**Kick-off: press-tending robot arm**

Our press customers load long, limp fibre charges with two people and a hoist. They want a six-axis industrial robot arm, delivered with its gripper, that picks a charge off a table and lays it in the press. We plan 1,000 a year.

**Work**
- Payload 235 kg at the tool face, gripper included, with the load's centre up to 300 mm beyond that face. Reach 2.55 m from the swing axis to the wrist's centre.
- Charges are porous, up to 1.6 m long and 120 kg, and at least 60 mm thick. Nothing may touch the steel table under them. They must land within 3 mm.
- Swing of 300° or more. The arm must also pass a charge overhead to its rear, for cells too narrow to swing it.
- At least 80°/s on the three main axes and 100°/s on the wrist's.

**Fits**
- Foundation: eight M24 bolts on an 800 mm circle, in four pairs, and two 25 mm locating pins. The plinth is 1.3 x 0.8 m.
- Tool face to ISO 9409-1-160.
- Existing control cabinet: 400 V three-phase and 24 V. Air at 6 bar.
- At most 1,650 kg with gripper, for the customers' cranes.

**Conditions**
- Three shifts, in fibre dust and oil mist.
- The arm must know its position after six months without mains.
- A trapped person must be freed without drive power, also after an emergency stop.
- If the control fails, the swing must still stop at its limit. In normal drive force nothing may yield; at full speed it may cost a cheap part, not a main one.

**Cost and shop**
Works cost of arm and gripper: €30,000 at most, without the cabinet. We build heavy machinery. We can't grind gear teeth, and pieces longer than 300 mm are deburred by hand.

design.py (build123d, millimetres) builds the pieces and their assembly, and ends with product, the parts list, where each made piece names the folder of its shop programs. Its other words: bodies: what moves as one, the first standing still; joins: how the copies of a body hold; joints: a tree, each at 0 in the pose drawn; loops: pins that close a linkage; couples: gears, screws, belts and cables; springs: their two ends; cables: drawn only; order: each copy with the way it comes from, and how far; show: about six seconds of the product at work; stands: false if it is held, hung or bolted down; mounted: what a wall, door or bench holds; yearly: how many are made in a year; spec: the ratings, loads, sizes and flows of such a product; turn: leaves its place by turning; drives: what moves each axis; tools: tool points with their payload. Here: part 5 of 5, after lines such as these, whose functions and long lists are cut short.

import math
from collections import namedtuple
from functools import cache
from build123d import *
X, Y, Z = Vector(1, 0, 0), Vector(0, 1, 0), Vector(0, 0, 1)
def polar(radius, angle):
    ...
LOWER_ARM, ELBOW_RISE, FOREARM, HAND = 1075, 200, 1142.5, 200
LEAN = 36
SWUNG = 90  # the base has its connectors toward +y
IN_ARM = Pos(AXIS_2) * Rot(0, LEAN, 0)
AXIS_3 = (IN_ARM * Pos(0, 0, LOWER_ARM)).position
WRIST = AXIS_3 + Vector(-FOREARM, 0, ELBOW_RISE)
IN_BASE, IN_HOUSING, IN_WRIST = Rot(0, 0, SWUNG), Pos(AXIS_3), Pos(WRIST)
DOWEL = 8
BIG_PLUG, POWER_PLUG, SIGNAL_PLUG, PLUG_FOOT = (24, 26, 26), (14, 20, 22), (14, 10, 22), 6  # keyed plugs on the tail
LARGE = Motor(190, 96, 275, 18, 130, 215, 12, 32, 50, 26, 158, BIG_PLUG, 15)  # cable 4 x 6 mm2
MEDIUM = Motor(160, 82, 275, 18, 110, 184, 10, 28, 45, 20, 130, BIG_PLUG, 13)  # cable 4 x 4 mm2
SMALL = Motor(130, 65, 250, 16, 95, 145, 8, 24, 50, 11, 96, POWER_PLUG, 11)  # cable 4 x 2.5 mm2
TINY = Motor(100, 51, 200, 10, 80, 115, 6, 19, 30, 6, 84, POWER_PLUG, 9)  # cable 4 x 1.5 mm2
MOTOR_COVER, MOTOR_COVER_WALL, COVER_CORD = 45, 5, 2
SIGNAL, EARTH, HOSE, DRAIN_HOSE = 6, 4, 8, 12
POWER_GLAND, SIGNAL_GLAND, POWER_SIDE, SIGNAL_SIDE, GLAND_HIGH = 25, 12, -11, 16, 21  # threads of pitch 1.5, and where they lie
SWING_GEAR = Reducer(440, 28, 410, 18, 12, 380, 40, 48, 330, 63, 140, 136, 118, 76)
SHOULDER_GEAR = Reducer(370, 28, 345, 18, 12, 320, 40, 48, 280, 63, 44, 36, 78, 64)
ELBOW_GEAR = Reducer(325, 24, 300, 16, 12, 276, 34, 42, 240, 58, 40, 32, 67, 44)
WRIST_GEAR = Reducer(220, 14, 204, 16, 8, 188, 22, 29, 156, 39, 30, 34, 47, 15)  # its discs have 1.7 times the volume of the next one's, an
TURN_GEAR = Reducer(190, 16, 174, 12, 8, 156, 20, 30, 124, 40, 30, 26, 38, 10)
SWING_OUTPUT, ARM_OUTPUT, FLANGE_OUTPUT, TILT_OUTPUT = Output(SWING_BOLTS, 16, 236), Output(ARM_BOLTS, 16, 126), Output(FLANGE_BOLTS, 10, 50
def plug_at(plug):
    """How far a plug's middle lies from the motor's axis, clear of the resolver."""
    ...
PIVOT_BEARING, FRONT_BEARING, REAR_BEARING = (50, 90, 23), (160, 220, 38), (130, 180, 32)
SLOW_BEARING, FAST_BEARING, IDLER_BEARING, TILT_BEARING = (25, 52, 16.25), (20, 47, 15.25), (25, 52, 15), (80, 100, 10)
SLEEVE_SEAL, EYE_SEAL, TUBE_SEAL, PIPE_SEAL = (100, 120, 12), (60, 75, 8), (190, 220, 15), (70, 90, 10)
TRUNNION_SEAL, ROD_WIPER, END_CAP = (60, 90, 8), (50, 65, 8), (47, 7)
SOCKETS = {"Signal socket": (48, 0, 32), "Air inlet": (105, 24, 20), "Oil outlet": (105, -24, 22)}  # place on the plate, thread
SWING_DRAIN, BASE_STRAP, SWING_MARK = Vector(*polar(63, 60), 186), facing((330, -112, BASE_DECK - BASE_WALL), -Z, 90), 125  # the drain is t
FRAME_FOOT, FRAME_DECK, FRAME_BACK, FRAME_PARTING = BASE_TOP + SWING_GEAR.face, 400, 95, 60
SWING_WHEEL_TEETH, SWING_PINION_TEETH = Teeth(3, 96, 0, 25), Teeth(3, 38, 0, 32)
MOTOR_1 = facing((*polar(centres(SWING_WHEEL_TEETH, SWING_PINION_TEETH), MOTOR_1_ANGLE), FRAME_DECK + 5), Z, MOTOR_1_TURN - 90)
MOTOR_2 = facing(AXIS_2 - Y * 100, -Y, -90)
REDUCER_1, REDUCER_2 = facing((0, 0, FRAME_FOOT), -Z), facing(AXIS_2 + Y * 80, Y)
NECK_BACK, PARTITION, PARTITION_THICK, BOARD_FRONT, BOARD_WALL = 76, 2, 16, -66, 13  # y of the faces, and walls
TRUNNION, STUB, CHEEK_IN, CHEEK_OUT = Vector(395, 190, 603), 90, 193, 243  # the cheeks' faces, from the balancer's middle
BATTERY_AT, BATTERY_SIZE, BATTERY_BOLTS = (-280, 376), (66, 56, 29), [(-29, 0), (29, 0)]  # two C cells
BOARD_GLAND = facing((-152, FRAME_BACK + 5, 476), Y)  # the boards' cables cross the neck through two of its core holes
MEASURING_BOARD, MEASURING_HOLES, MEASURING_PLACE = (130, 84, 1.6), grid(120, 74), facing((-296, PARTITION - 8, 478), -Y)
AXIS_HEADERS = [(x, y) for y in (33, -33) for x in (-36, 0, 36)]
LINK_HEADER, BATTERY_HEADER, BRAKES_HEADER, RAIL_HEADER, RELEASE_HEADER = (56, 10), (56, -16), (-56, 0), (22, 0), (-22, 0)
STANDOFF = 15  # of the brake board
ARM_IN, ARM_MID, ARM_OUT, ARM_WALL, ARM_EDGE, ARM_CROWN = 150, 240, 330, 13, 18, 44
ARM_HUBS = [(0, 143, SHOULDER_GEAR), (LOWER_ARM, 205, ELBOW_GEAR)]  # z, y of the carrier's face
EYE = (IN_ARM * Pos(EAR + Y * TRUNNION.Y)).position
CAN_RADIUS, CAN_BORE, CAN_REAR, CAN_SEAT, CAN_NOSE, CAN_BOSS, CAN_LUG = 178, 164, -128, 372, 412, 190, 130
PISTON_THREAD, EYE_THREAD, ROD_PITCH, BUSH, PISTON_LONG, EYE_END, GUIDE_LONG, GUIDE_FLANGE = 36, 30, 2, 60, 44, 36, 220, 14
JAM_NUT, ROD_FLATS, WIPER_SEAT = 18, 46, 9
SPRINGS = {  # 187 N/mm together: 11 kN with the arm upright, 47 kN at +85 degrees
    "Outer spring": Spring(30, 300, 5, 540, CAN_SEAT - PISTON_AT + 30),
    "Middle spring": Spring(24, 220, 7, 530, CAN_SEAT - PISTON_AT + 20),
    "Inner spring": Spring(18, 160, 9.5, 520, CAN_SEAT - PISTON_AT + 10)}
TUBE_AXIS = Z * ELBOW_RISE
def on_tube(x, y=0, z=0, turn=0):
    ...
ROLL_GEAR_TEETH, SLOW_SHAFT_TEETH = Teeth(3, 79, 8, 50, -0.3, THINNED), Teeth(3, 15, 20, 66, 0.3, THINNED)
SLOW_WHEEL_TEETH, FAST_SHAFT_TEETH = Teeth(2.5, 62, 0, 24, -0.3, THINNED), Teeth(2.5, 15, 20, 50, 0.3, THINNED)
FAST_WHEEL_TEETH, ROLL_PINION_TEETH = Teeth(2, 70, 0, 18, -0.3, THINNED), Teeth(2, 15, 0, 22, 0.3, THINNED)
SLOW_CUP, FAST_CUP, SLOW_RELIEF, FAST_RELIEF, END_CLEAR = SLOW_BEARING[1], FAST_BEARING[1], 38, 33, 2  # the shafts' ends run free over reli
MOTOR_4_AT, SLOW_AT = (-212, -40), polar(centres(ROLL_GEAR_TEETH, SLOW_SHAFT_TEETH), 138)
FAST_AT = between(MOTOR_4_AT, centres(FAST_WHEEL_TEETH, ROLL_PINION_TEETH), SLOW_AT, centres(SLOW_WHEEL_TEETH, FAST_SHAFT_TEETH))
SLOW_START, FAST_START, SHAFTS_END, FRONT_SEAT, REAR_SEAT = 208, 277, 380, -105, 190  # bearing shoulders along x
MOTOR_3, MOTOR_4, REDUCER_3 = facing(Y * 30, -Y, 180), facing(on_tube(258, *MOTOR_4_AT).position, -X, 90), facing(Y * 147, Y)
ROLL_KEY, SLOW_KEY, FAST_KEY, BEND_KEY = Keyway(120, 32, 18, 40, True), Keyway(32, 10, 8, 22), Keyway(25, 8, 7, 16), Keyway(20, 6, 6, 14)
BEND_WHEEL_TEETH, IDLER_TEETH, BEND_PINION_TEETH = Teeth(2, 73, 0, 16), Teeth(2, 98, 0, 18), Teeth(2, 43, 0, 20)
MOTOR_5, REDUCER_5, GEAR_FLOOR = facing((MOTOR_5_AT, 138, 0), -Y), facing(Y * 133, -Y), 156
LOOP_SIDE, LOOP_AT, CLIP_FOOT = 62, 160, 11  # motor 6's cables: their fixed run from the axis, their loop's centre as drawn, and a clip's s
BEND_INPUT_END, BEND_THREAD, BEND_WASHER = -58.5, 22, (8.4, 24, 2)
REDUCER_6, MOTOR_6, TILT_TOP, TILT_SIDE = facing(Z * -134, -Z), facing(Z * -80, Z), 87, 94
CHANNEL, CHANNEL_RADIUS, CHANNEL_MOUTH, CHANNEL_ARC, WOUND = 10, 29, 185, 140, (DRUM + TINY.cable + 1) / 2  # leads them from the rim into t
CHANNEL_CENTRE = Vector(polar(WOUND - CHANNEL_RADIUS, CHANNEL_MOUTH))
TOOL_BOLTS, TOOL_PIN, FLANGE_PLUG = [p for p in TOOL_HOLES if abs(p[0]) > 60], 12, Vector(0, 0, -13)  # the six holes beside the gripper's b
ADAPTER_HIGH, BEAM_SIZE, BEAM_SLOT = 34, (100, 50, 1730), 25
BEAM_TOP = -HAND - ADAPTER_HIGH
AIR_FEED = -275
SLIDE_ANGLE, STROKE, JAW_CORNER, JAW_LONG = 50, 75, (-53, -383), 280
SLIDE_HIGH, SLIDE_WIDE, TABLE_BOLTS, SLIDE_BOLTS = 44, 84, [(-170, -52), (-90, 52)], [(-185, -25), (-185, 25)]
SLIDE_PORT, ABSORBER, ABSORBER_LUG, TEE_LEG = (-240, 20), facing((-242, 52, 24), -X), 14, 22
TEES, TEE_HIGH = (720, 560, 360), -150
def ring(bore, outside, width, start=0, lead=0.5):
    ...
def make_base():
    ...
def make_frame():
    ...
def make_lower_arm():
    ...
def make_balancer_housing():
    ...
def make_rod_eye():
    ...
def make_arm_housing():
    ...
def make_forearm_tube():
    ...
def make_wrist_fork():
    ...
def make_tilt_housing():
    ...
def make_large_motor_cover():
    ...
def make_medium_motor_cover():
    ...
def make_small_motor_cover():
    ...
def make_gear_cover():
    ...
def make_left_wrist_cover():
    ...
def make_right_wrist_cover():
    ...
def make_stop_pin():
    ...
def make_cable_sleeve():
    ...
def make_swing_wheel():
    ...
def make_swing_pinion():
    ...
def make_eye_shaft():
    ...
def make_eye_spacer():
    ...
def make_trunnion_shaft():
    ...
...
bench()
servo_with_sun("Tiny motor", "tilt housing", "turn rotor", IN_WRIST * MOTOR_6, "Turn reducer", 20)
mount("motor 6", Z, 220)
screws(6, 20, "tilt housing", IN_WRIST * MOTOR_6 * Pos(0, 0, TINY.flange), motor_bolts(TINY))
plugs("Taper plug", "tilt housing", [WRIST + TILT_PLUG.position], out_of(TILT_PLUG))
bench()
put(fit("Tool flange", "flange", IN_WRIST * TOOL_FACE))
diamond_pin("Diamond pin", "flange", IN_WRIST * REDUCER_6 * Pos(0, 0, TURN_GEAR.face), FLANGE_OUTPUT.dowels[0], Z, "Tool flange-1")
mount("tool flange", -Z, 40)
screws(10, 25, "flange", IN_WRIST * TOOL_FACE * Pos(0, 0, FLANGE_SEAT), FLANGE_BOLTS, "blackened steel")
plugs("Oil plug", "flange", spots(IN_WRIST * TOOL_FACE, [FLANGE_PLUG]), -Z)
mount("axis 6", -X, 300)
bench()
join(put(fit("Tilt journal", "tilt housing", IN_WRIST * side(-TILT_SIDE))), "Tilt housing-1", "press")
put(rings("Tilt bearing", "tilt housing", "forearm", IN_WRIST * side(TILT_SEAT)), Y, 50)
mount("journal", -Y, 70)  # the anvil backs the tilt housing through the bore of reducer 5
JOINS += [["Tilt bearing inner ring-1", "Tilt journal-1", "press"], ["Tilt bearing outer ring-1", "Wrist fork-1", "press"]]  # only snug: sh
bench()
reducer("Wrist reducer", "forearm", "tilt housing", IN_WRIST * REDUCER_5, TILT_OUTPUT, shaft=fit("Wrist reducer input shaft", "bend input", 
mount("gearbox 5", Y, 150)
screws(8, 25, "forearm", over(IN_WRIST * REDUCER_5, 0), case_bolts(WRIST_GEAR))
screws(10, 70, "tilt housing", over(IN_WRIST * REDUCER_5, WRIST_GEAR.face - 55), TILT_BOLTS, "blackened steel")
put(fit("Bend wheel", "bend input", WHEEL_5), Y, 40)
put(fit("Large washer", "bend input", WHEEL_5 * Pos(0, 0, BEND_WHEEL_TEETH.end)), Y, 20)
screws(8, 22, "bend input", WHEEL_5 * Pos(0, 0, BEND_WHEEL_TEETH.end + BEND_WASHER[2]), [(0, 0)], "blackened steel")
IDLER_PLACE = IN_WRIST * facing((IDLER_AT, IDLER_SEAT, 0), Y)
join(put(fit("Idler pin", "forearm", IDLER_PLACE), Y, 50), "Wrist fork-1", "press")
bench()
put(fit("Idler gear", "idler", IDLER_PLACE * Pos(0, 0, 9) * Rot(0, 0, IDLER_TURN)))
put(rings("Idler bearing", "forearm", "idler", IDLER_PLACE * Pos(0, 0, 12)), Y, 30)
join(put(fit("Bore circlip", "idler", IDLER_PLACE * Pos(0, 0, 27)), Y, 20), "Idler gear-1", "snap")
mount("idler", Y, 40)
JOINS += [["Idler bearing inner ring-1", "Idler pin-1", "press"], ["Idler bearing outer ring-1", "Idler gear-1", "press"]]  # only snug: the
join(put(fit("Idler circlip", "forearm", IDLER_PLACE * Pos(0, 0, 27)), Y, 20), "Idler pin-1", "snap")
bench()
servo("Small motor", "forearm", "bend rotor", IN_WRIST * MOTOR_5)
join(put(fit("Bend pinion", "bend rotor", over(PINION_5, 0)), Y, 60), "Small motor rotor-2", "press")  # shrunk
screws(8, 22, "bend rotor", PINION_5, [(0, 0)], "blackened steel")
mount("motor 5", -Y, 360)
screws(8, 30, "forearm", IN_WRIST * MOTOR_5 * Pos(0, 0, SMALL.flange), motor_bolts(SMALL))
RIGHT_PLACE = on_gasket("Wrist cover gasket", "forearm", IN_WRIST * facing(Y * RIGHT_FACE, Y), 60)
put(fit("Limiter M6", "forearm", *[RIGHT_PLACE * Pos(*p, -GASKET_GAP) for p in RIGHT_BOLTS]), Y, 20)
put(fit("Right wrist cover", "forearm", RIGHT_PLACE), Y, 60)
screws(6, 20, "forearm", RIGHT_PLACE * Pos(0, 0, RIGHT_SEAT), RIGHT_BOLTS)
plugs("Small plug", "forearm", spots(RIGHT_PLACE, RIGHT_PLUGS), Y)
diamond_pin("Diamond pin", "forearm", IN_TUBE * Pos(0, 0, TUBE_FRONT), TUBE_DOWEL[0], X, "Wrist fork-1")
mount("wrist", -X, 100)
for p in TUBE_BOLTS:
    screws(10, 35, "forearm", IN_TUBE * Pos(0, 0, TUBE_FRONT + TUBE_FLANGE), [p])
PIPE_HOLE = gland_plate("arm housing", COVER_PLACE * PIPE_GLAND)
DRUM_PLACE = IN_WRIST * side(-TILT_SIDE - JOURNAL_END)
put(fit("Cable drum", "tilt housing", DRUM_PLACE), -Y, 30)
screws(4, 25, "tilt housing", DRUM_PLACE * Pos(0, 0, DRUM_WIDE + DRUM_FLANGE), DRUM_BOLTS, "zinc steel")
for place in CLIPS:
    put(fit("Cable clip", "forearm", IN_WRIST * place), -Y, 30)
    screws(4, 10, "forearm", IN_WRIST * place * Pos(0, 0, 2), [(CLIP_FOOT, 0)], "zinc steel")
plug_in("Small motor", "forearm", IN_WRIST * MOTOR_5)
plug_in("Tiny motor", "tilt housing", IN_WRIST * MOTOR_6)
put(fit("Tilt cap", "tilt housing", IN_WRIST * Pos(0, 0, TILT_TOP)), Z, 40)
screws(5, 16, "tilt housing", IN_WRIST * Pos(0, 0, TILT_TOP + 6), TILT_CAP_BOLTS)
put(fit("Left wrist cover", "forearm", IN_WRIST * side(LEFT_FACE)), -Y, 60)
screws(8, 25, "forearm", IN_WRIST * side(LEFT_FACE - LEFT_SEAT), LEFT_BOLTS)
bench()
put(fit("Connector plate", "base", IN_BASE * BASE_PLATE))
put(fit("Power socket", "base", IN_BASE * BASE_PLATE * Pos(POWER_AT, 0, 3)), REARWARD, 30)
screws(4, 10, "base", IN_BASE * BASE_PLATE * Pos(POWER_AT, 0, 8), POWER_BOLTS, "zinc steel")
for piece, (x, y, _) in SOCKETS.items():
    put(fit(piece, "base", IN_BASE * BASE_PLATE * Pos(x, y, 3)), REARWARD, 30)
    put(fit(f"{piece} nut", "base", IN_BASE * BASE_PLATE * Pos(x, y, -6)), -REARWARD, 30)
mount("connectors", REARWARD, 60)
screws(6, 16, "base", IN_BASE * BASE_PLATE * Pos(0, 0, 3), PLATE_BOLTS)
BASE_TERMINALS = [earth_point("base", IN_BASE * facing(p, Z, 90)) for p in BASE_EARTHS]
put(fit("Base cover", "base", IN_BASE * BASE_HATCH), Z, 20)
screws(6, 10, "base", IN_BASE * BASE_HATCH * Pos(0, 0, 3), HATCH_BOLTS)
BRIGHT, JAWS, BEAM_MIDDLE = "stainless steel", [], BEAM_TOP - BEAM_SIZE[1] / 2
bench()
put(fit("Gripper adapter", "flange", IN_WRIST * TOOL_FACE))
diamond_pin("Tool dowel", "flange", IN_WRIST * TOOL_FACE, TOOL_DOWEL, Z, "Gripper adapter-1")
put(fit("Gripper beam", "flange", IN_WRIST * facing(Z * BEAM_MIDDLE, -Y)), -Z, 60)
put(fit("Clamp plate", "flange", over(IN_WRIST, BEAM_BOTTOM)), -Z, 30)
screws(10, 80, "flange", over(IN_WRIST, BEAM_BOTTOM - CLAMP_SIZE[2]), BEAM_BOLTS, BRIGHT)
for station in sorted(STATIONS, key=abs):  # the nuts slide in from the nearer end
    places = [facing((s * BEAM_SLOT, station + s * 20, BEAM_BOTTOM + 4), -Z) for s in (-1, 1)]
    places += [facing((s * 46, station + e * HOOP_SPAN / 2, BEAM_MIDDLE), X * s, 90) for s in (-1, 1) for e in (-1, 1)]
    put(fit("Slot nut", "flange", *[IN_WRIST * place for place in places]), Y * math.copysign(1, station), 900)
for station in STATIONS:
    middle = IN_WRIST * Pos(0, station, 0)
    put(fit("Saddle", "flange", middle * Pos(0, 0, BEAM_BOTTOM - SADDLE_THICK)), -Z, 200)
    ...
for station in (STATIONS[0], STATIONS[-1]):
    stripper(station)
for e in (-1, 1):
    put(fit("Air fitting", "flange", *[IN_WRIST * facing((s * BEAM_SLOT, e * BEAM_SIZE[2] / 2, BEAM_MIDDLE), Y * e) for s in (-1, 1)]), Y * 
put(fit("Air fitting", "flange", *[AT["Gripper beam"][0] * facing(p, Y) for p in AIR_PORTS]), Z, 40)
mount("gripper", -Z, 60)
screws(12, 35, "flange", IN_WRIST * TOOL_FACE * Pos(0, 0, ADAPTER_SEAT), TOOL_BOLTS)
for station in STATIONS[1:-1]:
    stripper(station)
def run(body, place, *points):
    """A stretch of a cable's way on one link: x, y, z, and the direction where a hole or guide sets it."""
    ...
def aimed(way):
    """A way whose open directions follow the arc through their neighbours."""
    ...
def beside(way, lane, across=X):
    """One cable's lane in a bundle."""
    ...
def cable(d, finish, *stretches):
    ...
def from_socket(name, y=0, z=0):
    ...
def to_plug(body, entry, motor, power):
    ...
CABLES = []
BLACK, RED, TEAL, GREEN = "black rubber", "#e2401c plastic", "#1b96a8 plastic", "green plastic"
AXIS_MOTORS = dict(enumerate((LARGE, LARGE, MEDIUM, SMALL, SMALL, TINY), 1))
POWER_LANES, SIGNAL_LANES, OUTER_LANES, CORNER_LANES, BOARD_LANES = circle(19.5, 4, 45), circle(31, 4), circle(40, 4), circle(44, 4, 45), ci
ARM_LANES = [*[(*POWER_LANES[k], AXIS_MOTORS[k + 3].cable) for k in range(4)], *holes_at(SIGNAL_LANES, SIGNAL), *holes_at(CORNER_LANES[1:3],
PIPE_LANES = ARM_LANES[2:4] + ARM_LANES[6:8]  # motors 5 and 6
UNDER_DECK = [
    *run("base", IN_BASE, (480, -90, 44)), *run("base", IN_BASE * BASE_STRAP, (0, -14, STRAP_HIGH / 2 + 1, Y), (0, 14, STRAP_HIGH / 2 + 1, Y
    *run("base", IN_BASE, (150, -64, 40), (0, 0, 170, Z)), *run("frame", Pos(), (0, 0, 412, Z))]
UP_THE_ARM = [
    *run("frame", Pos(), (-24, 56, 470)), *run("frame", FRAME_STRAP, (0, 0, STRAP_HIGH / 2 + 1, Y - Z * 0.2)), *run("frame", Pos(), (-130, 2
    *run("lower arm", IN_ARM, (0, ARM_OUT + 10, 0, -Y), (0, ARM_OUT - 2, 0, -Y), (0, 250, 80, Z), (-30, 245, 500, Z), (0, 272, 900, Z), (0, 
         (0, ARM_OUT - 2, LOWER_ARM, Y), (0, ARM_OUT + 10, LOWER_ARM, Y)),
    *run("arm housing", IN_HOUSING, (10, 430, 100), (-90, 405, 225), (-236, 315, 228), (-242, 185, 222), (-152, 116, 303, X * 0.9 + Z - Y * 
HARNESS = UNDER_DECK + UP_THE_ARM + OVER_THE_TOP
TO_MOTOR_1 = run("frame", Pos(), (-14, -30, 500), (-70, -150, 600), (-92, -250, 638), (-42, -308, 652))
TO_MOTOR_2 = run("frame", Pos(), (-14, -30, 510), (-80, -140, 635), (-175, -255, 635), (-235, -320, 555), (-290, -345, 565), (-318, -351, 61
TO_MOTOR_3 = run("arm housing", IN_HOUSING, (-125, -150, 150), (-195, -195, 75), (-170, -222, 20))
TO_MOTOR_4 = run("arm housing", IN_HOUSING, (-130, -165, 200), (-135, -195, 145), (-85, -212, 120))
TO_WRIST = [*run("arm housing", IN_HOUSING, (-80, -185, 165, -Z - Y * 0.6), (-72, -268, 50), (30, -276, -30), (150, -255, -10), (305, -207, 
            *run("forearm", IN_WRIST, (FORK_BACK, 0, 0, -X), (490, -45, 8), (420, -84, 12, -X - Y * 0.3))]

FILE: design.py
def to_motor_6(power):
    """From the fork's opening round the nose, through the loop, on to the drum, along its channel, and through the journal up beside the motor."""
    (high, reach), loop = (SIGNAL + 5, 30) if power else (SIGNAL / 2 + 0.3, 21), (LOOP_SIDE + WOUND) / 2

    def round_about(centre, radius, *angles):
        return [(*list(centre + Vector(polar(radius, angle)))[:2], high, Vector(polar(1, angle - 90))) for angle in angles]

    channel = round_about(CHANNEL_CENTRE, CHANNEL_RADIUS, *[CHANNEL_MOUTH - share * CHANNEL_ARC for share in (0, 0.5, 1)])
    bore = Vector(channel[-1][:2]) + channel[-1][3] * reach
    return [*run("forearm", DRUM_PLACE, (330, -32, high - 4), (200, -LOOP_SIDE, high, -X), *round_about(Vector(), LOOP_SIDE, 270, 180, 135, 90),
                 *round_about(Vector(LOOP_AT, LOOP_SIDE - loop), loop, 90, 0, -90), *round_about(Vector(), WOUND, 270)),
            *run("tilt housing", DRUM_PLACE, *channel, (bore.X, bore.Y, high - reach, -Z)),
            *run("tilt housing", IN_WRIST * Pos(reach - 30, 0), (9, -58.5, 30, Z - X * 0.4), (0, -58, 64, Z + X * 0.1 + Y * 0.1))]


FROM_BOARDS = run("frame", BOARD_GLAND, (0, 0, PARTITION - 6 - BOARD_GLAND.position.Y, Z), (0, 0, -4, Z), (0, 0, 12, Z))
TO_SLEEVE = run("frame", Pos(), (-95, 160, 490, X), (-40, 110, 505, -Y), (-28, 40, 505, -Y))


def back(way):
    return [(body, p, -heading) for body, p, heading in aimed(way)][::-1]


def from_board(axis):
    x, y = AXIS_HEADERS[axis - 1]
    return run("frame", MEASURING_PLACE, (x, y, 11, Z), (x + 24, 0.9 * y, 34, X), (102, 0.5 * y - x / 6, 32, X)) + beside(FROM_BOARDS, BOARD_LANES[axis - 1], Z)


# Each motor has a power cable from the power socket, and a thin one for its resolver, brake and thermistor from the measuring board.
POWER_PINS = {axis: from_socket("Power socket", 16 * axis - 60) for axis in AXIS_MOTORS}
for axis, gland, way in ((1, GLAND_1, TO_MOTOR_1), (2, GLAND_2, TO_MOTOR_2)):
    cable(LARGE.cable, ORANGE, POWER_PINS[axis], beside(UNDER_DECK, OUTER_LANES[axis + 1]), way, to_plug("frame", gland, LARGE, True))
    cable(SIGNAL, ORANGE, from_board(axis), beside(TO_SLEEVE, (7 * axis, 0), Z), [(body, p + Vector(6, -7, -7), None) for body, p, _ in way[1:]], to_plug("frame", gland, LARGE, False))
for axis in (3, 4, 5, 6):
    motor = AXIS_MOTORS[axis]
    for power, d, lane, start, skip in ((True, motor.cable, POWER_LANES[axis - 3], POWER_PINS[axis], 0), (False, SIGNAL, SIGNAL_LANES[axis - 3], from_board(axis), len(UNDER_DECK) + 2)):
        plug, across, high = *((motor.plug, POWER_SIDE) if power else (SIGNAL_PLUG, SIGNAL_SIDE)), motor.length - MOTOR_COVER + GLAND_HIGH
        if axis < 5:
            way, gland = (TO_MOTOR_3, GLAND_3) if axis == 3 else (TO_MOTOR_4, GLAND_4)
            end = [(body, p + (X + Z) * (0 if power else 10), None) for body, p, _ in way] + to_plug("arm housing", gland, motor, power)
        elif axis == 5:
            end = beside(TO_WRIST, lane) + run("forearm", IN_WRIST * MOTOR_5, (plug_at(plug) + plug[0] / 2, across, high, -X))
        else:
            last = (plug_at(plug) - 2, across - plug[1] / 2, high, X + Y) if power else (plug_at(plug) - plug[0] / 2, across, high, X + Y)
            end = beside(TO_WRIST, lane) + to_motor_6(power) + run("tilt housing", IN_WRIST * MOTOR_6, last)
        cable(d, BLACK, start, beside(HARNESS, lane)[skip:], end)


def grommet(name, body, way, middle, holder, out):
    """A grommet in a plate, turned to the lanes of the bundle that it grips."""
    _, p, heading = min(beside(way, (1, 0)), key=lambda point: (point[1] - middle).length)
    place = Plane(origin=middle, x_dir=p - middle - heading * (p - middle).dot(heading), z_dir=heading).location
    join(put(fit(name, body, place), out, 30), holder, "snap")


# Grommets grip the harness at both ends of the lower arm, and behind the cable pipe. From there axis 4 twists it 280 degrees a metre; the cables are rated for 360.
for k, (z, _, _) in enumerate(ARM_HUBS, 1):
    grommet("Arm grommet", "lower arm", HARNESS, (IN_ARM * Pos(0, ARM_OUT + 3.5, z)).position, f"Arm cover-{k}", Y)
grommet("Pipe grommet", "arm housing", TO_WRIST, PIPE_HOLE.position, "Gland plate-2", X)

# Gearbox 1 drains through a hose to the connector plate
cable(DRAIN_HOSE, BLACK, from_socket("Oil outlet"), run("base", IN_BASE, (470, 100, 44), (270, 88, 40, -X), (110, 75, 60), (SWING_DRAIN.X, SWING_DRAIN.Y, SWING_DRAIN.Z - 16, Z)))

# Serial link and 24 V to the measuring board, brake supply and release line to the brake board, and the leads between the boards and the battery
for start, lane, hole, end in ((from_socket("Signal socket"), OUTER_LANES[0], BOARD_LANES[7], run("frame", MEASURING_PLACE, (LINK_HEADER[0] + 22, LINK_HEADER[1] - 3, 31, -X), (*LINK_HEADER, 11, -Z))),
                               (from_socket("Power socket", 48, 7), OUTER_LANES[1], BOARD_LANES[6], run("frame", BRAKE_PLACE, (*RAIL_HEADER, -9, Z)))):
    cable(SIGNAL, BLACK, start, beside(UNDER_DECK, lane), back(beside(FROM_BOARDS + TO_SLEEVE, hole, Z)), end)
cable(2, BLACK, run("frame", BRAKE_PLACE, (*RELEASE_HEADER, -9, -Z)), run("frame", MEASURING_PLACE, (*BRAKES_HEADER, 11, -Z)))  # a flat lead of eight cores

for finish, pin in (("red plastic", BATTERY_HEADER[1] - 1.25), ("black plastic", BATTERY_HEADER[1] + 1.25)):
    cable(2, finish, run("frame", BATTERY_PLACE * Pos(*BATTERY_AT), (-pin, 16, -BATTERY_SIZE[2], -Z)), run("frame", MEASURING_PLACE, (BATTERY_HEADER[0] + pin + 12, pin - 19, 28, Y), (BATTERY_HEADER[0], pin, 11, -Z)))

# Earth: from the power socket to the base, and from there to the lower arm; the other links have it through their motors
def from_terminal(body, place):
    return run(body, place, (18.4, 0, 2.85, X + Z * 0.4), (50, 0, 14, X))


cable(EARTH, GREEN, from_socket("Power socket", 48, -7), back(from_terminal("base", BASE_TERMINALS[1])))
cable(EARTH, GREEN, from_terminal("base", BASE_TERMINALS[0]), run("base", IN_BASE, (545, -45, 120)), beside(HARNESS, CORNER_LANES[3])[:len(UNDER_DECK) + 5],
      run("lower arm", ARM_TERMINAL, (80, 0, 50)), back(from_terminal("lower arm", ARM_TERMINAL)))

# Two air hoses run with the harness, hang beside the forearm and take a turn round the wrist.
# They belong to the gripper, and have slack for its work, not for the whole ranges of axes 4 and 6 at once
TO_GRIPPER = [*run("arm housing", IN_HOUSING, (-140, 50, 394, -Y), (-156, -85, 350), (-148, -146, 234), (-175, -160, 77), (-335, -170, -37), (-590, -190, 15)),
              *run("forearm", IN_WRIST, (465, -180, -85), (392, -166, 40), (305, -115, 128), (255, 50, 142), (235, 205, 128), (230, 250, 0), (230, 185, -150), (170, 0, -165),
                   (160, -170, -138, -Y), (178, -258, -160, X - Y - Z * 0.8))]
for k in (4, 5, 7):  # ties keep the two together
    (body, middle, _), (_, p, heading) = TO_GRIPPER[k], beside(TO_GRIPPER, (1, 0))[k]
    put(fit("Hose tie", body, Plane(origin=middle, x_dir=p - middle, z_dir=heading).location), -Y, 20)
for k, s in enumerate((-1, 1)):
    size = 1 - 0.16 * k
    cable(HOSE, RED, from_socket("Air inlet", 4.2 * s), beside(UNDER_DECK + UP_THE_ARM, CORNER_LANES[k + 1]), beside(TO_GRIPPER, (4.2 * s, 0)),
          run("flange", IN_WRIST * Pos(0, AIR_FEED, -195), (232, 0, 0, X), (215 + 98 * size, 0, 110 * size, Z), (150, 0, 240 * size, -X), (s * BEAM_SLOT, 0, 60, -Z), (s * BEAM_SLOT, 0, BEAM_TOP + 196, -Z)))


def port(jaw, s, way):
    return run("flange", JAWS[jaw], (SLIDE_PORT[0], s * SLIDE_PORT[1], SLIDE_HIGH + 16, Z * way))


# From each end of the beam's bores a hose runs back over the beam. Three tees, which hang in it, feed a slide each, and its end feeds the fourth.
for e, jaws in ((-1, (0, 1, 2, 3)), (1, (6, 7, 4, 5))):
    for s in (-1, 1):
        end, x, z = e * BEAM_SIZE[2] / 2, s * BEAM_SLOT - 12, TEE_HIGH - 12 * s
        way = run("flange", IN_WRIST, (s * BEAM_SLOT, end + e * 16, BEAM_MIDDLE, Y * e), (x + 6, end + e * 62, -205), (x, end - e * 30, z - 8))
        for jaw, y in zip(jaws, TEES):
            place, out = IN_WRIST * Pos(x, e * y, z), 1 if jaw % 2 else -1
            put(fit("Hose tee", "flange", place * Rot(0, 0, 90 - 90 * out)), Z, 30)
            cable(HOSE, TEAL, way, run("flange", place, (0, e * TEE_LEG, 0, Y * -e)))
            cable(HOSE, TEAL, run("flange", place, (out * TEE_LEG, 0, 0, X * out)), port(jaw, s, -1))
            way = run("flange", place, (0, -e * TEE_LEG, 0, Y * -e))
        cable(HOSE, TEAL, way, port(jaws[3], s, -1))


def copies(name, piece):
    return [place * piece for place in AT[name]]


if __name__ == "__main__":
    assembly = Compound(children=[
        *copies("Base", make_base()),  # Base
        *copies("Drain fitting", make_fitting(12, DRAIN_HOSE)),  # Drain fitting
        *copies("Harness strap", make_harness_strap()),  # Harness strap
        *copies("Screw M6x10", make_screw(6, 10)),  # Screw M6x10
        *copies("Cable sleeve", make_cable_sleeve()),  # Cable sleeve
        *copies("Stop pin", make_stop_pin()),  # Stop pin
        *copies("Set screw M8x20", make_set_screw(8, 20)),  # Set screw M8x20
        *copies("Frame", make_frame()),  # Frame
        *copies("Sleeve seal", make_lip_seal(SLEEVE_SEAL)),  # Sleeve seal
        *copies("Swing reducer input", make_swing_input()),  # Swing reducer input
        *copies("Swing reducer case", make_reducer_case(SWING_GEAR)),  # Swing reducer case
        *copies("Swing reducer carrier", make_reducer_carrier(SWING_GEAR, SWING_OUTPUT)),  # Swing reducer carrier
        *copies("Swing reducer bearing", make_reducer_bearing(SWING_GEAR)),  # Swing reducer bearing
        *copies("Swing reducer seal", make_reducer_seal(SWING_GEAR)),  # Swing reducer seal
        *copies("Swing reducer disc", make_reducer_disc(SWING_GEAR)),  # Swing reducer disc
        *copies("Swing reducer crank", make_reducer_crank(SWING_GEAR)),  # Swing reducer crank
        *copies("O-ring 368", make_o_ring(375)),  # O-ring 368
        *copies("O-ring 236", make_o_ring(236)),  # O-ring 236
        *copies("Swing wheel", make_swing_wheel()),  # Swing wheel
        *copies("Screw M8x22", make_screw(8, 22)),  # Screw M8x22
        *copies("Screw M12x50", make_screw(12, 50)),  # Screw M12x50
        *copies("Stop block", make_stop_block()),  # Stop block
        *copies("Screw M16x75", make_screw(16, 75)),  # Screw M16x75
        *copies("Screw M16x50", make_screw(16, 50)),  # Screw M16x50
        *copies("Large motor rotor", make_motor_rotor(LARGE)),  # Large motor rotor
        *copies("Large motor housing", make_motor_housing(LARGE)),  # Large motor housing
        *copies("Large motor stator", make_motor_stator(LARGE)),  # Large motor stator
        *copies("Large motor brake", make_motor_brake(LARGE)),  # Large motor brake
        *copies("Large motor bearing", make_motor_bearing(LARGE)),  # Large motor bearing
        *copies("Large motor resolver", make_resolver()),  # Large motor resolver
        *copies("Large motor seal", make_motor_seal(LARGE)),  # Large motor seal
        *copies("O-ring 135", make_o_ring(135)),  # O-ring 135
        *copies("Swing pinion", make_swing_pinion()),  # Swing pinion
        *copies("Screw M10x25", make_screw(10, 25)),  # Screw M10x25
        *copies("Screw M12x35", make_screw(12, 35)),  # Screw M12x35
        *copies("Large motor plug", make_motor_plug(BIG_PLUG)),  # Large motor plug
        *copies("Signal plug", make_motor_plug(SIGNAL_PLUG)),  # Signal plug
        *copies("Large motor cover", make_large_motor_cover()),  # Large motor cover
        *copies("Screw M5x50", make_screw(5, 50)),  # Screw M5x50
        *copies("Entry gasket", make_entry_gasket()),  # Entry gasket
        *copies("Entry plate", make_entry_plate()),  # Entry plate
        *copies("Cable gland 15", make_gland(*GLANDS["Cable gland 15"])),  # Cable gland 15
        *copies("Cable gland 6", make_gland(*GLANDS["Cable gland 6"])),  # Cable gland 6
        *copies("Screw M4x16", make_screw(4, 16)),  # Screw M4x16
        *copies("Oil plug", make_plug(20, 11, 25, 4)),  # Oil plug
        *copies("Shoulder reducer case", make_reducer_case(SHOULDER_GEAR)),  # Shoulder reducer case
        *copies("Shoulder reducer carrier", make_reducer_carrier(SHOULDER_GEAR, ARM_OUTPUT)),  # Shoulder reducer carrier
        *copies("Shoulder reducer bearing", make_reducer_bearing(SHOULDER_GEAR)),  # Shoulder reducer bearing
        *copies("Shoulder reducer seal", make_reducer_seal(SHOULDER_GEAR)),  # Shoulder reducer seal
        *copies("Shoulder reducer disc", make_reducer_disc(SHOULDER_GEAR)),  # Shoulder reducer disc
        *copies("Shoulder reducer crank", make_reducer_crank(SHOULDER_GEAR)),  # Shoulder reducer crank
        *copies("O-ring 309", make_o_ring(315)),  # O-ring 309
        *copies("O-ring 126", make_o_ring(126)),  # O-ring 126
        *copies("Shoulder reducer input", make_input_gear(*INPUTS["Shoulder reducer"])),  # Shoulder reducer input
        *copies("Screw M10x90", make_screw(10, 90)),  # Screw M10x90
        *copies("Drain nipple", make_drain_nipple()),  # Drain nipple
        *copies("Panel gasket", make_panel_gasket()),  # Panel gasket
        *copies("Brake board", make_brake_board()),  # Brake board
        *copies("Brake button", make_button()),  # Brake button
        *copies("Standoff", make_nut(3, 5.5, STANDOFF)),  # Standoff
        *copies("Screw M3x8", make_screw(3, 8)),  # Screw M3x8
        *copies("Brake panel", make_brake_panel()),  # Brake panel
        *copies("Screw M3x14", make_screw(3, 14)),  # Screw M3x14
        *copies("Screw M4x12", make_screw(4, 12)),  # Screw M4x12
        *copies("Board cover gasket", make_board_cover_gasket()),  # Board cover gasket
        *copies("Board cover", make_board_cover()),  # Board cover
        *copies("Gland gasket", make_gland_gasket()),  # Gland gasket
        *copies("Gland plate", make_gland_plate()),  # Gland plate
        *copies("Screw M5x12", make_screw(5, 12)),  # Screw M5x12
        *copies("Grommet", make_grommet(holes_at(BOARD_LANES, SIGNAL))),  # Grommet
        *copies("Measuring board", make_measuring_board()),  # Measuring board
        *copies("Battery gasket", make_battery_gasket()),  # Battery gasket
        *copies("Battery cover", make_battery_cover()),  # Battery cover
        *copies("Battery", make_battery()),  # Battery
        *copies("Screw M4x8", make_screw(4, 8)),  # Screw M4x8
        *copies("Screw M6x16", make_screw(6, 16)),  # Screw M6x16
        *copies("Orange damper", make_damper()),  # Orange damper
        *copies("Damper sleeve", make_damper_sleeve()),  # Damper sleeve
        *copies("Screw M6x20", make_screw(6, 20)),  # Screw M6x20
        *copies("Lower arm", make_lower_arm()),  # Lower arm
        *copies("Damper", make_damper()),  # Damper
        *copies("Earth terminal", make_earth_terminal()),  # Earth terminal
        *copies("Balancer housing", make_balancer_housing()),  # Balancer housing
        *copies("Rod guide", make_rod_guide()),  # Rod guide
        *copies("Guide bush", make_guide_bush()),  # Guide bush
        *copies("Rod wiper", make_lip_seal(ROD_WIPER)),  # Rod wiper
        *copies("Screw M10x30", make_screw(10, 30)),  # Screw M10x30
        *copies("Outer spring", make_outer_spring()),  # Outer spring
        *copies("Middle spring", make_middle_spring()),  # Middle spring
        *copies("Inner spring", make_inner_spring()),  # Inner spring
        *copies("Pull rod", make_pull_rod()),  # Pull rod
        *copies("Piston", make_piston()),  # Piston
        *copies("Jam nut", make_nut(PISTON_THREAD, 55, JAM_NUT)),  # Jam nut
        *copies("End plate", make_end_plate()),  # End plate
        *copies("Balancer cap", make_balancer_cap()),  # Balancer cap
        *copies("Rod eye", make_rod_eye()),  # Rod eye
        *copies("Pivot bearing inner ring", make_pivot_inner_ring()),  # Pivot bearing inner ring
        *copies("Pivot bearing outer ring", make_pivot_outer_ring()),  # Pivot bearing outer ring
        *copies("Seal ring", make_seal_ring()),  # Seal ring
        *copies("Eye seal", make_lip_seal(EYE_SEAL)),  # Eye seal
        *copies("Eye spacer", make_eye_spacer()),  # Eye spacer
        *copies("Set screw M8x10", make_set_screw(8, 10)),  # Set screw M8x10
        *copies("Trunnion seal", make_lip_seal(TRUNNION_SEAL)),  # Trunnion seal
        *copies("Grease nipple", make_grease_nipple()),  # Grease nipple
        *copies("Trunnion shaft", make_trunnion_shaft()),  # Trunnion shaft
        *copies("Set screw M10x30", make_set_screw(10, 30)),  # Set screw M10x30
        *copies("End cap", make_end_cap()),  # End cap
        *copies("Eye shaft", make_eye_shaft()),  # Eye shaft
        *copies("Arm housing", make_arm_housing()),  # Arm housing
        *copies("Front bearing cup", make_cup(FRONT_BEARING)),  # Front bearing cup
        *copies("Rear bearing cup", make_cup(REAR_BEARING)),  # Rear bearing cup
        *copies("Forearm tube", make_forearm_tube()),  # Forearm tube
        *copies("Tube seal", make_lip_seal(TUBE_SEAL)),  # Tube seal
        *copies("Front bearing cone", make_cone(FRONT_BEARING)),  # Front bearing cone
        *copies("Tube spacer", make_tube_spacer()),  # Tube spacer
        *copies("Rear bearing cone", make_cone(REAR_BEARING)),  # Rear bearing cone
        *copies("Small plug", make_plug(10, 8, 14, 3)),  # Small plug
        *copies("Roll key", make_key(ROLL_KEY)),  # Roll key
        *copies("Slow bearing cup", make_cup(SLOW_BEARING)),  # Slow bearing cup
        *copies("Slow layshaft", make_slow_layshaft()),  # Slow layshaft
        *copies("Slow key", make_key(SLOW_KEY)),  # Slow key
        *copies("Slow bearing cone", make_cone(SLOW_BEARING)),  # Slow bearing cone
        *copies("Fast bearing cup", make_cup(FAST_BEARING)),  # Fast bearing cup
        *copies("Fast layshaft", make_fast_layshaft()),  # Fast layshaft
        *copies("Fast key", make_key(FAST_KEY)),  # Fast key
        *copies("Fast bearing cone", make_cone(FAST_BEARING)),  # Fast bearing cone
        *copies("Roll gear", make_roll_gear()),  # Roll gear
        *copies("Tab washer", make_tab_washer()),  # Tab washer
        *copies("Lock nut", make_lock_nut()),  # Lock nut
        *copies("Cable pipe", make_cable_pipe()),  # Cable pipe
        *copies("Slow wheel", make_slow_wheel()),  # Slow wheel
        *copies("Fast wheel", make_fast_wheel()),  # Fast wheel
        *copies("Dowel", make_dowel(DOWEL, 20)),  # Dowel
        *copies("Gear cover gasket", make_gear_cover_gasket()),  # Gear cover gasket
        *copies("Limiter M8", make_limiter(8)),  # Limiter M8
        *copies("Gear cover", make_gear_cover()),  # Gear cover
        *copies("Slow shim", make_shim(SLOW_CUP)),  # Slow shim
        *copies("Fast shim", make_shim(FAST_CUP)),  # Fast shim
        *copies("Pipe seal", make_lip_seal(PIPE_SEAL)),  # Pipe seal
        *copies("Screw M8x50", make_screw(8, 50)),  # Screw M8x50
        *copies("Taper plug", make_set_screw(10, 8)),  # Taper plug
        *copies("Small motor rotor", make_motor_rotor(SMALL)),  # Small motor rotor
        *copies("Small motor housing", make_motor_housing(SMALL)),  # Small motor housing
        *copies("Small motor stator", make_motor_stator(SMALL)),  # Small motor stator

        *copies("Small motor brake", make_motor_brake(SMALL)),  # Small motor brake
        *copies("Small motor bearing", make_motor_bearing(SMALL)),  # Small motor bearing
        *copies("Small motor resolver", make_resolver()),  # Small motor resolver
        *copies("Small motor seal", make_motor_seal(SMALL)),  # Small motor seal
        *copies("O-ring 100", make_o_ring(100)),  # O-ring 100
        *copies("Roll pinion", make_roll_pinion()),  # Roll pinion
        *copies("Screw M8x70", make_screw(8, 70)),  # Screw M8x70
        *copies("Screw M8x30", make_screw(8, 30)),  # Screw M8x30
        *copies("Motor plug", make_motor_plug(POWER_PLUG)),  # Motor plug
        *copies("Small motor cover", make_small_motor_cover()),  # Small motor cover
        *copies("Cable gland 11", make_gland(*GLANDS["Cable gland 11"])),  # Cable gland 11
        *copies("Elbow reducer case", make_reducer_case(ELBOW_GEAR)),  # Elbow reducer case
        *copies("Elbow reducer carrier", make_reducer_carrier(ELBOW_GEAR, ARM_OUTPUT)),  # Elbow reducer carrier
        *copies("Elbow reducer bearing", make_reducer_bearing(ELBOW_GEAR)),  # Elbow reducer bearing
        *copies("Elbow reducer seal", make_reducer_seal(ELBOW_GEAR)),  # Elbow reducer seal
        *copies("Elbow reducer disc", make_reducer_disc(ELBOW_GEAR)),  # Elbow reducer disc
        *copies("Elbow reducer crank", make_reducer_crank(ELBOW_GEAR)),  # Elbow reducer crank
        *copies("O-ring 266", make_o_ring(271)),  # O-ring 266
        *copies("Screw M12x45", make_screw(12, 45)),  # Screw M12x45
        *copies("Medium motor rotor", make_motor_rotor(MEDIUM)),  # Medium motor rotor
        *copies("Medium motor housing", make_motor_housing(MEDIUM)),  # Medium motor housing
        *copies("Medium motor stator", make_motor_stator(MEDIUM)),  # Medium motor stator
        *copies("Medium motor brake", make_motor_brake(MEDIUM)),  # Medium motor brake
        *copies("Medium motor bearing", make_motor_bearing(MEDIUM)),  # Medium motor bearing
        *copies("Medium motor resolver", make_resolver()),  # Medium motor resolver
        *copies("Medium motor seal", make_motor_seal(MEDIUM)),  # Medium motor seal
        *copies("O-ring 115", make_o_ring(115)),  # O-ring 115
        *copies("Elbow reducer input", make_input_gear(*INPUTS["Elbow reducer"])),  # Elbow reducer input
        *copies("Screw M8x35", make_screw(8, 35)),  # Screw M8x35
        *copies("Screw M10x35", make_screw(10, 35)),  # Screw M10x35
        *copies("Medium motor cover", make_medium_motor_cover()),  # Medium motor cover
        *copies("Cable gland 13", make_gland(*GLANDS["Cable gland 13"])),  # Cable gland 13
        *copies("Cable guide", make_cable_guide()),  # Cable guide
        *copies("Arm cover", make_arm_cover()),  # Arm cover
        *copies("Wrist fork", make_wrist_fork()),  # Wrist fork
        *copies("Tilt housing", make_tilt_housing()),  # Tilt housing
        *copies("Turn reducer case", make_reducer_case(TURN_GEAR)),  # Turn reducer case
        *copies("Turn reducer carrier", make_reducer_carrier(TURN_GEAR, FLANGE_OUTPUT)),  # Turn reducer carrier
        *copies("Turn reducer bearing", make_reducer_bearing(TURN_GEAR)),  # Turn reducer bearing
        *copies("Turn reducer seal", make_reducer_seal(TURN_GEAR)),  # Turn reducer seal
        *copies("Turn reducer disc", make_reducer_disc(TURN_GEAR)),  # Turn reducer disc
        *copies("Turn reducer crank", make_reducer_crank(TURN_GEAR)),  # Turn reducer crank
        *copies("O-ring 148", make_o_ring(151)),  # O-ring 148
        *copies("O-ring 50", make_o_ring(50)),  # O-ring 50
        *copies("Tiny motor rotor", make_motor_rotor(TINY)),  # Tiny motor rotor
        *copies("Tiny motor housing", make_motor_housing(TINY)),  # Tiny motor housing
        *copies("Tiny motor stator", make_motor_stator(TINY)),  # Tiny motor stator
        *copies("Tiny motor brake", make_motor_brake(TINY)),  # Tiny motor brake
        *copies("Tiny motor bearing", make_motor_bearing(TINY)),  # Tiny motor bearing
        *copies("Tiny motor resolver", make_resolver()),  # Tiny motor resolver
        *copies("O-ring 85", make_o_ring(85)),  # O-ring 85
        *copies("Turn reducer input", make_input_gear(*INPUTS["Turn reducer"])),  # Turn reducer input
        *copies("Screw M8x20", make_screw(8, 20)),  # Screw M8x20
        *copies("Tool flange", make_tool_flange()),  # Tool flange
        *copies("Diamond pin", make_diamond_pin(DOWEL, 20)),  # Diamond pin
        *copies("Wrist reducer input shaft", make_bend_input()),  # Wrist reducer input shaft
        *copies("Large washer", ring(*BEND_WASHER, lead=0)),  # Large washer
        *copies("Wrist reducer case", make_reducer_case(WRIST_GEAR)),  # Wrist reducer case
        *copies("Wrist reducer through carrier", make_reducer_carrier(WRIST_GEAR, TILT_OUTPUT, through=True)),  # Wrist reducer through carrier
        *copies("Wrist reducer bearing", make_reducer_bearing(WRIST_GEAR)),  # Wrist reducer bearing
        *copies("Wrist reducer seal", make_reducer_seal(WRIST_GEAR)),  # Wrist reducer seal
        *copies("Wrist reducer disc", make_reducer_disc(WRIST_GEAR)),  # Wrist reducer disc
        *copies("Wrist reducer crank", make_reducer_crank(WRIST_GEAR)),  # Wrist reducer crank
        *copies("O-ring 179", make_o_ring(183)),  # O-ring 179
        *copies("O-ring 132", make_o_ring(132)),  # O-ring 132
        *copies("Screw M10x70", make_screw(10, 70)),  # Screw M10x70
        *copies("Tilt bearing inner ring", make_inner_ring(TILT_BEARING)),  # Tilt bearing inner ring
        *copies("Tilt bearing outer ring", make_outer_ring(TILT_BEARING)),  # Tilt bearing outer ring
        *copies("Tilt journal", make_tilt_journal()),  # Tilt journal
        *copies("Bend wheel", make_bend_wheel()),  # Bend wheel
        *copies("Idler pin", make_idler_pin()),  # Idler pin
        *copies("Idler gear", make_idler_gear()),  # Idler gear
        *copies("Idler bearing inner ring", make_inner_ring(IDLER_BEARING)),  # Idler bearing inner ring
        *copies("Idler bearing outer ring", make_outer_ring(IDLER_BEARING)),  # Idler bearing outer ring
        *copies("Bore circlip", make_circlip(45.6, 55, 2)),  # Bore circlip
        *copies("Idler circlip", make_circlip(23.9, 30, 1.2)),  # Idler circlip
        *copies("Bend pinion", make_bend_pinion()),  # Bend pinion
        *copies("Wrist cover gasket", make_wrist_cover_gasket()),  # Wrist cover gasket
        *copies("Limiter M6", make_limiter(6)),  # Limiter M6
        *copies("Right wrist cover", make_right_wrist_cover()),  # Right wrist cover
        *copies("Cable drum", make_cable_drum()),  # Cable drum
        *copies("Screw M4x25", make_screw(4, 25)),  # Screw M4x25
        *copies("Cable clip", make_cable_clip()),  # Cable clip
        *copies("Tilt cap", make_tilt_cap()),  # Tilt cap
        *copies("Screw M5x16", make_screw(5, 16)),  # Screw M5x16
        *copies("Left wrist cover", make_left_wrist_cover()),  # Left wrist cover
        *copies("Screw M8x25", make_screw(8, 25)),  # Screw M8x25
        *copies("Connector plate", make_connector_plate()),  # Connector plate
        *copies("Power socket", make_power_socket()),  # Power socket
        *copies("Screw M4x10", make_screw(4, 10)),  # Screw M4x10
        *copies("Signal socket", make_socket(SOCKETS["Signal socket"][2])),  # Signal socket
        *copies("Signal socket nut", make_socket_nut(SOCKETS["Signal socket"][2])),  # Signal socket nut
        *copies("Air inlet", make_socket(SOCKETS["Air inlet"][2])),  # Air inlet
        *copies("Air inlet nut", make_socket_nut(SOCKETS["Air inlet"][2])),  # Air inlet nut
        *copies("Oil outlet", make_socket(SOCKETS["Oil outlet"][2])),  # Oil outlet
        *copies("Oil outlet nut", make_socket_nut(SOCKETS["Oil outlet"][2])),  # Oil outlet nut
        *copies("Base cover", make_base_cover()),  # Base cover
        *copies("Gripper adapter", make_gripper_adapter()),  # Gripper adapter
        *copies("Tool dowel", make_diamond_pin(TOOL_PIN, 24)),  # Tool dowel
        *copies("Gripper beam", make_gripper_beam()),  # Gripper beam
        *copies("Clamp plate", make_clamp_plate()),  # Clamp plate
        *copies("Screw M10x80", make_screw(10, 80)),  # Screw M10x80
        *copies("Slot nut", make_slot_nut()),  # Slot nut
        *copies("Saddle", make_saddle()),  # Saddle
        *copies("Jaw back", make_jaw_back()),  # Jaw back
        *copies("Weld nut", make_nut(5, 10, 4)),  # Weld nut
        *copies("Jaw shell", make_jaw_shell()),  # Jaw shell
        *copies("Jaw end", make_jaw_end()),  # Jaw end
        *copies("Needle bar", make_needle_bar()),  # Needle bar
        *copies("Needle", make_needle()),  # Needle
        *copies("Screw M4x14", make_screw(4, 14)),  # Screw M4x14
        *copies("Slide table", make_slide_table()),  # Slide table
        *copies("Slide body", make_slide_body()),  # Slide body
        *copies("Screw M5x14", make_screw(5, 14)),  # Screw M5x14
        *copies("Shock absorber", make_shock_absorber()),  # Shock absorber
        *copies("Absorber nut", make_nut(10, 13, 4)),  # Absorber nut
        *copies("Side rail", make_side_rail()),  # Side rail
        *copies("Stripper post", make_stripper_post()),  # Stripper post
        *copies("Cross bar", make_cross_bar()),  # Cross bar
        *copies("Screw M8x16", make_screw(8, 16)),  # Screw M8x16
        *copies("Air fitting", make_fitting(10, HOSE)),  # Air fitting
        *copies("Arm grommet", make_grommet(ARM_LANES)),  # Arm grommet
        *copies("Pipe grommet", make_grommet(PIPE_LANES)),  # Pipe grommet
        *copies("Hose tie", make_hose_tie()),  # Hose tie
        *copies("Hose tee", make_tee()),  # Hose tee
    ])


def hinge(name, on, moves, at, axis, span=None):
    return {"name": name, "type": "hinge", "on": on, "moves": moves, "at": list(at), "axis": list(axis), **({"range": span} if span else {})}


def geared(follows, drive, ratio, follower, driver, **words):
    return {"follows": follows, "drive": drive, "ratio": ratio, "between": [follower + "-1", driver + "-1"], **words}


def spur(follower, driver):
    return -driver.count / follower.count


def servo_drive(joint, motor, number, rated, peak, speed):
    return {"joint": joint, "by": [f"{motor} stator-{number}", f"{motor} rotor-{number}"], "rated": rated, "peak": peak, "speed": speed, "brake": True}


product = {
    "name": "Six-axis industrial robot, 235 kg at 2.55 m, with needle gripper",
    "yearly": 1000,

    "pieces": {name: PIECES[name] for name in AT},
    "bodies": BODIES,
    "joins": JOINS,
    "joints": [  # the bare robot's ranges, counted from the pose as drawn; the controller keeps the gripper off the arm, and the arm off the frame
        hinge("swing", "base", "frame", (0, 0, FRAME_FOOT), Z, [-170 + SWUNG, 170 + SWUNG]),
        hinge("shoulder", "frame", "lower arm", REDUCER_2.position, -Y, [-65 + LEAN, 85 + LEAN]),
        hinge("elbow", "lower arm", "arm housing", AXIS_3 + REDUCER_3.position, -Y, [-180 - LEAN, 70 - LEAN]),
        hinge("roll", "arm housing", "forearm", AXIS_3 + TUBE_AXIS, X, [-300, 300]),
        hinge("bend", "forearm", "tilt housing", WRIST + REDUCER_5.position, -Y, [-120 - 90, 120 - 90]),
        hinge("turn", "tilt housing", "flange", WRIST + REDUCER_6.position, -Z, [-360, 360]),
        hinge("swing input", "frame", "swing input", (0, 0, FRAME_FOOT + 40), Z),
        hinge("swing rotor", "frame", "swing rotor", MOTOR_1.position, Z),
        hinge("shoulder rotor", "frame", "shoulder rotor", MOTOR_2.position, -Y),
        hinge("elbow rotor", "arm housing", "elbow rotor", AXIS_3 + MOTOR_3.position, -Y),
        hinge("slow layshaft", "arm housing", "slow layshaft", AXIS_3 + on_tube(SLOW_START, *SLOW_AT).position, X),
        hinge("fast layshaft", "arm housing", "fast layshaft", AXIS_3 + on_tube(FAST_START, *FAST_AT).position, X),
        hinge("roll rotor", "arm housing", "roll rotor", AXIS_3 + MOTOR_4.position, X),
        hinge("bend input", "forearm", "bend input", WRIST + REDUCER_5.position, -Y),
        hinge("idler", "forearm", "idler", IDLER_PLACE.position, -Y),
        hinge("bend rotor", "forearm", "bend rotor", WRIST + MOTOR_5.position, -Y),
        hinge("turn rotor", "tilt housing", "turn rotor", WRIST + MOTOR_6.position, -Z),
        hinge("cradle", "frame", "balancer", TRUNNION, Y),
        # The lower arm moves the rod from -59 to 131, so that it never meets an end
        {"name": "rod", "type": "slide", "on": "balancer", "moves": "rod", "at": list(TRUNNION + FORWARD * CAN_NOSE), "axis": list(FORWARD), "range": [-64, 132]},
        *[{"name": f"jaw {k}", "type": "slide", "on": "flange", "moves": f"jaw {k}", "at": list((place * Pos(-120, 0, 29)).position), "axis": list(Plane(place).x_dir), "range": [0, STROKE]}
          for k, place in enumerate(JAWS, 1)]],
    "loops": [{"between": ["rod", "lower arm"], "at": list(EYE), "axis": list(Y)}],
    "couples": [
        geared("swing input", "swing", -REDUCERS["Swing reducer"][1], "Swing reducer input", "Swing reducer crank", unit=True),
        geared("swing rotor", "swing input", spur(SWING_PINION_TEETH, SWING_WHEEL_TEETH), "Swing pinion", "Swing wheel"),
        geared("shoulder rotor", "shoulder", REDUCERS["Shoulder reducer"][1], "Shoulder reducer input", "Shoulder reducer crank", unit=True),
        geared("elbow rotor", "elbow", -REDUCERS["Elbow reducer"][1], "Elbow reducer input", "Elbow reducer crank", unit=True),
        geared("slow layshaft", "roll", spur(SLOW_SHAFT_TEETH, ROLL_GEAR_TEETH), "Slow layshaft", "Roll gear"),
        geared("fast layshaft", "slow layshaft", spur(FAST_SHAFT_TEETH, SLOW_WHEEL_TEETH), "Fast layshaft", "Slow wheel"),
        geared("roll rotor", "fast layshaft", spur(ROLL_PINION_TEETH, FAST_WHEEL_TEETH), "Roll pinion", "Fast wheel"),
        geared("bend input", "bend", REDUCERS["Wrist reducer"][1], "Wrist reducer input shaft", "Wrist reducer through carrier", unit=True),
        geared("idler", "bend input", spur(IDLER_TEETH, BEND_WHEEL_TEETH), "Idler gear", "Bend wheel"),
        geared("bend rotor", "idler", spur(BEND_PINION_TEETH, IDLER_TEETH), "Bend pinion", "Idler gear"),
        geared("turn rotor", "turn", REDUCERS["Turn reducer"][1], "Turn reducer input", "Turn reducer crank", unit=True)],
    "springs": [{"copy": f"{piece}-1", "from": ["rod", list(TRUNNION + FORWARD * (CAN_SEAT - size.fitted))], "to": ["balancer", list(TRUNNION + FORWARD * CAN_SEAT)]}
                for piece, size in SPRINGS.items()],
    # No drive is rated above its reducer, or above its motor's torque x the ratio x 0.85 (spur gears 0.94).
    # With 235 kg on the flange the elbow holds 4400 N m at most, and the shoulder 6400 after the balancer's share; 300 mm out from it, 5100 and 7100.
    "drives": [
        servo_drive("swing", "Large motor", 1, 4000, 10000, 100), servo_drive("shoulder", "Large motor", 2, 7000, 17500, 90),
        servo_drive("elbow", "Medium motor", 1, 4900, 12000, 90), servo_drive("roll", "Small motor", 1, 1320, 3300, 170),
        servo_drive("bend", "Small motor", 2, 1320, 3300, 120), servo_drive("turn", "Tiny motor", 1, 650, 1900, 190),
        *[{"joint": f"jaw {k}", "by": [f"Slide body-{k}", f"Slide table-{k}"], "rated": 450, "peak": 590, "speed": 300, "brake": False} for k in range(1, len(JAWS) + 1)]],
    "tools": [{"on": "Tool flange-1", "at": list(WRIST - Z * HAND), "payload_kg": 235}],  # the gripper is part of these 235 kg
    # Supply, all from the controller's cabinet, whose two-channel stop chain cuts the drives and the brakes' release line:
    #   400 V three-phase from six drives, by the power socket: motors 1 and 2 21 A (53 A peak), 3 17 A (42), 4 and 5 10 A (30), 6 6 A (16);
    #     one cable to each motor, with its earth core. The cabinet has the fuses of these and of the brakes.
    #   24 V 5 A release line, by the power socket to the brake board, and through a diode to each brake (0.8 A at most).
    #   24 V 2 A for the six buttons, by the same way. It is taken ahead of the stop chain, so that a brake can be let off by hand after a stop.
    #   24 V 0.3 A and the serial link, by the signal socket to the measuring board; the 7.2 V battery feeds only what keeps the turn counts.
    #   Each motor's brake, resolver and thermistor have a signal cable of their own to the measuring board, which passes the brakes on to the brake board.
    #   Air at 6 bar, out and back, from the cell's valve by the air inlet to the two bores of the gripper's beam, and on to the eight slides.
    "cables": CABLES,
    "order": BENCHES[0],
    "show": [
        {"move": {"shoulder": 66, "elbow": -26, "bend": -40}, "seconds": 1.2},
        {"move": {f"jaw {k}": STROKE for k in range(1, len(JAWS) + 1)}, "seconds": 0.4},
        {"move": {"shoulder": 20, "elbow": -20, "bend": 0}, "seconds": 0.9},
        {"move": {"swing": 180, "turn": 90, "roll": 25, "elbow": -35, "bend": -20}, "seconds": 1.5},
        {"move": {"shoulder": 76, "elbow": -56, "bend": -20, "roll": 0, "turn": 180}, "seconds": 1.0},
        {"move": {f"jaw {k}": 0 for k in range(1, len(JAWS) + 1)}, "seconds": 0.4},
        {"move": {"swing": 0, "shoulder": 0, "elbow": 0, "bend": 0, "turn": 0}, "seconds": 1.6}],
    "stands": False,
    "mounted": ["Base-1"],
    "spec": {
        "grams": 1310000 + 90000,  # the gripper's 90 kg is an estimate
        "volts": 400,
        "loads": [{"on": "Tool flange-1", "newtons": 2305}],
        "mates": [["Tool flange-1", "PCD 160"]],
        "flows": [{"of": "air", "bar": 6, "bore": 5, "in": list(WRIST + Vector(s * BEAM_SLOT, AIR_FEED, BEAM_TOP - 2)), "out": list(WRIST + Vector(s * BEAM_SLOT, BEAM_SIZE[2] / 2 + 13, BEAM_MIDDLE))}
                  for s in (-1, 1)]}}
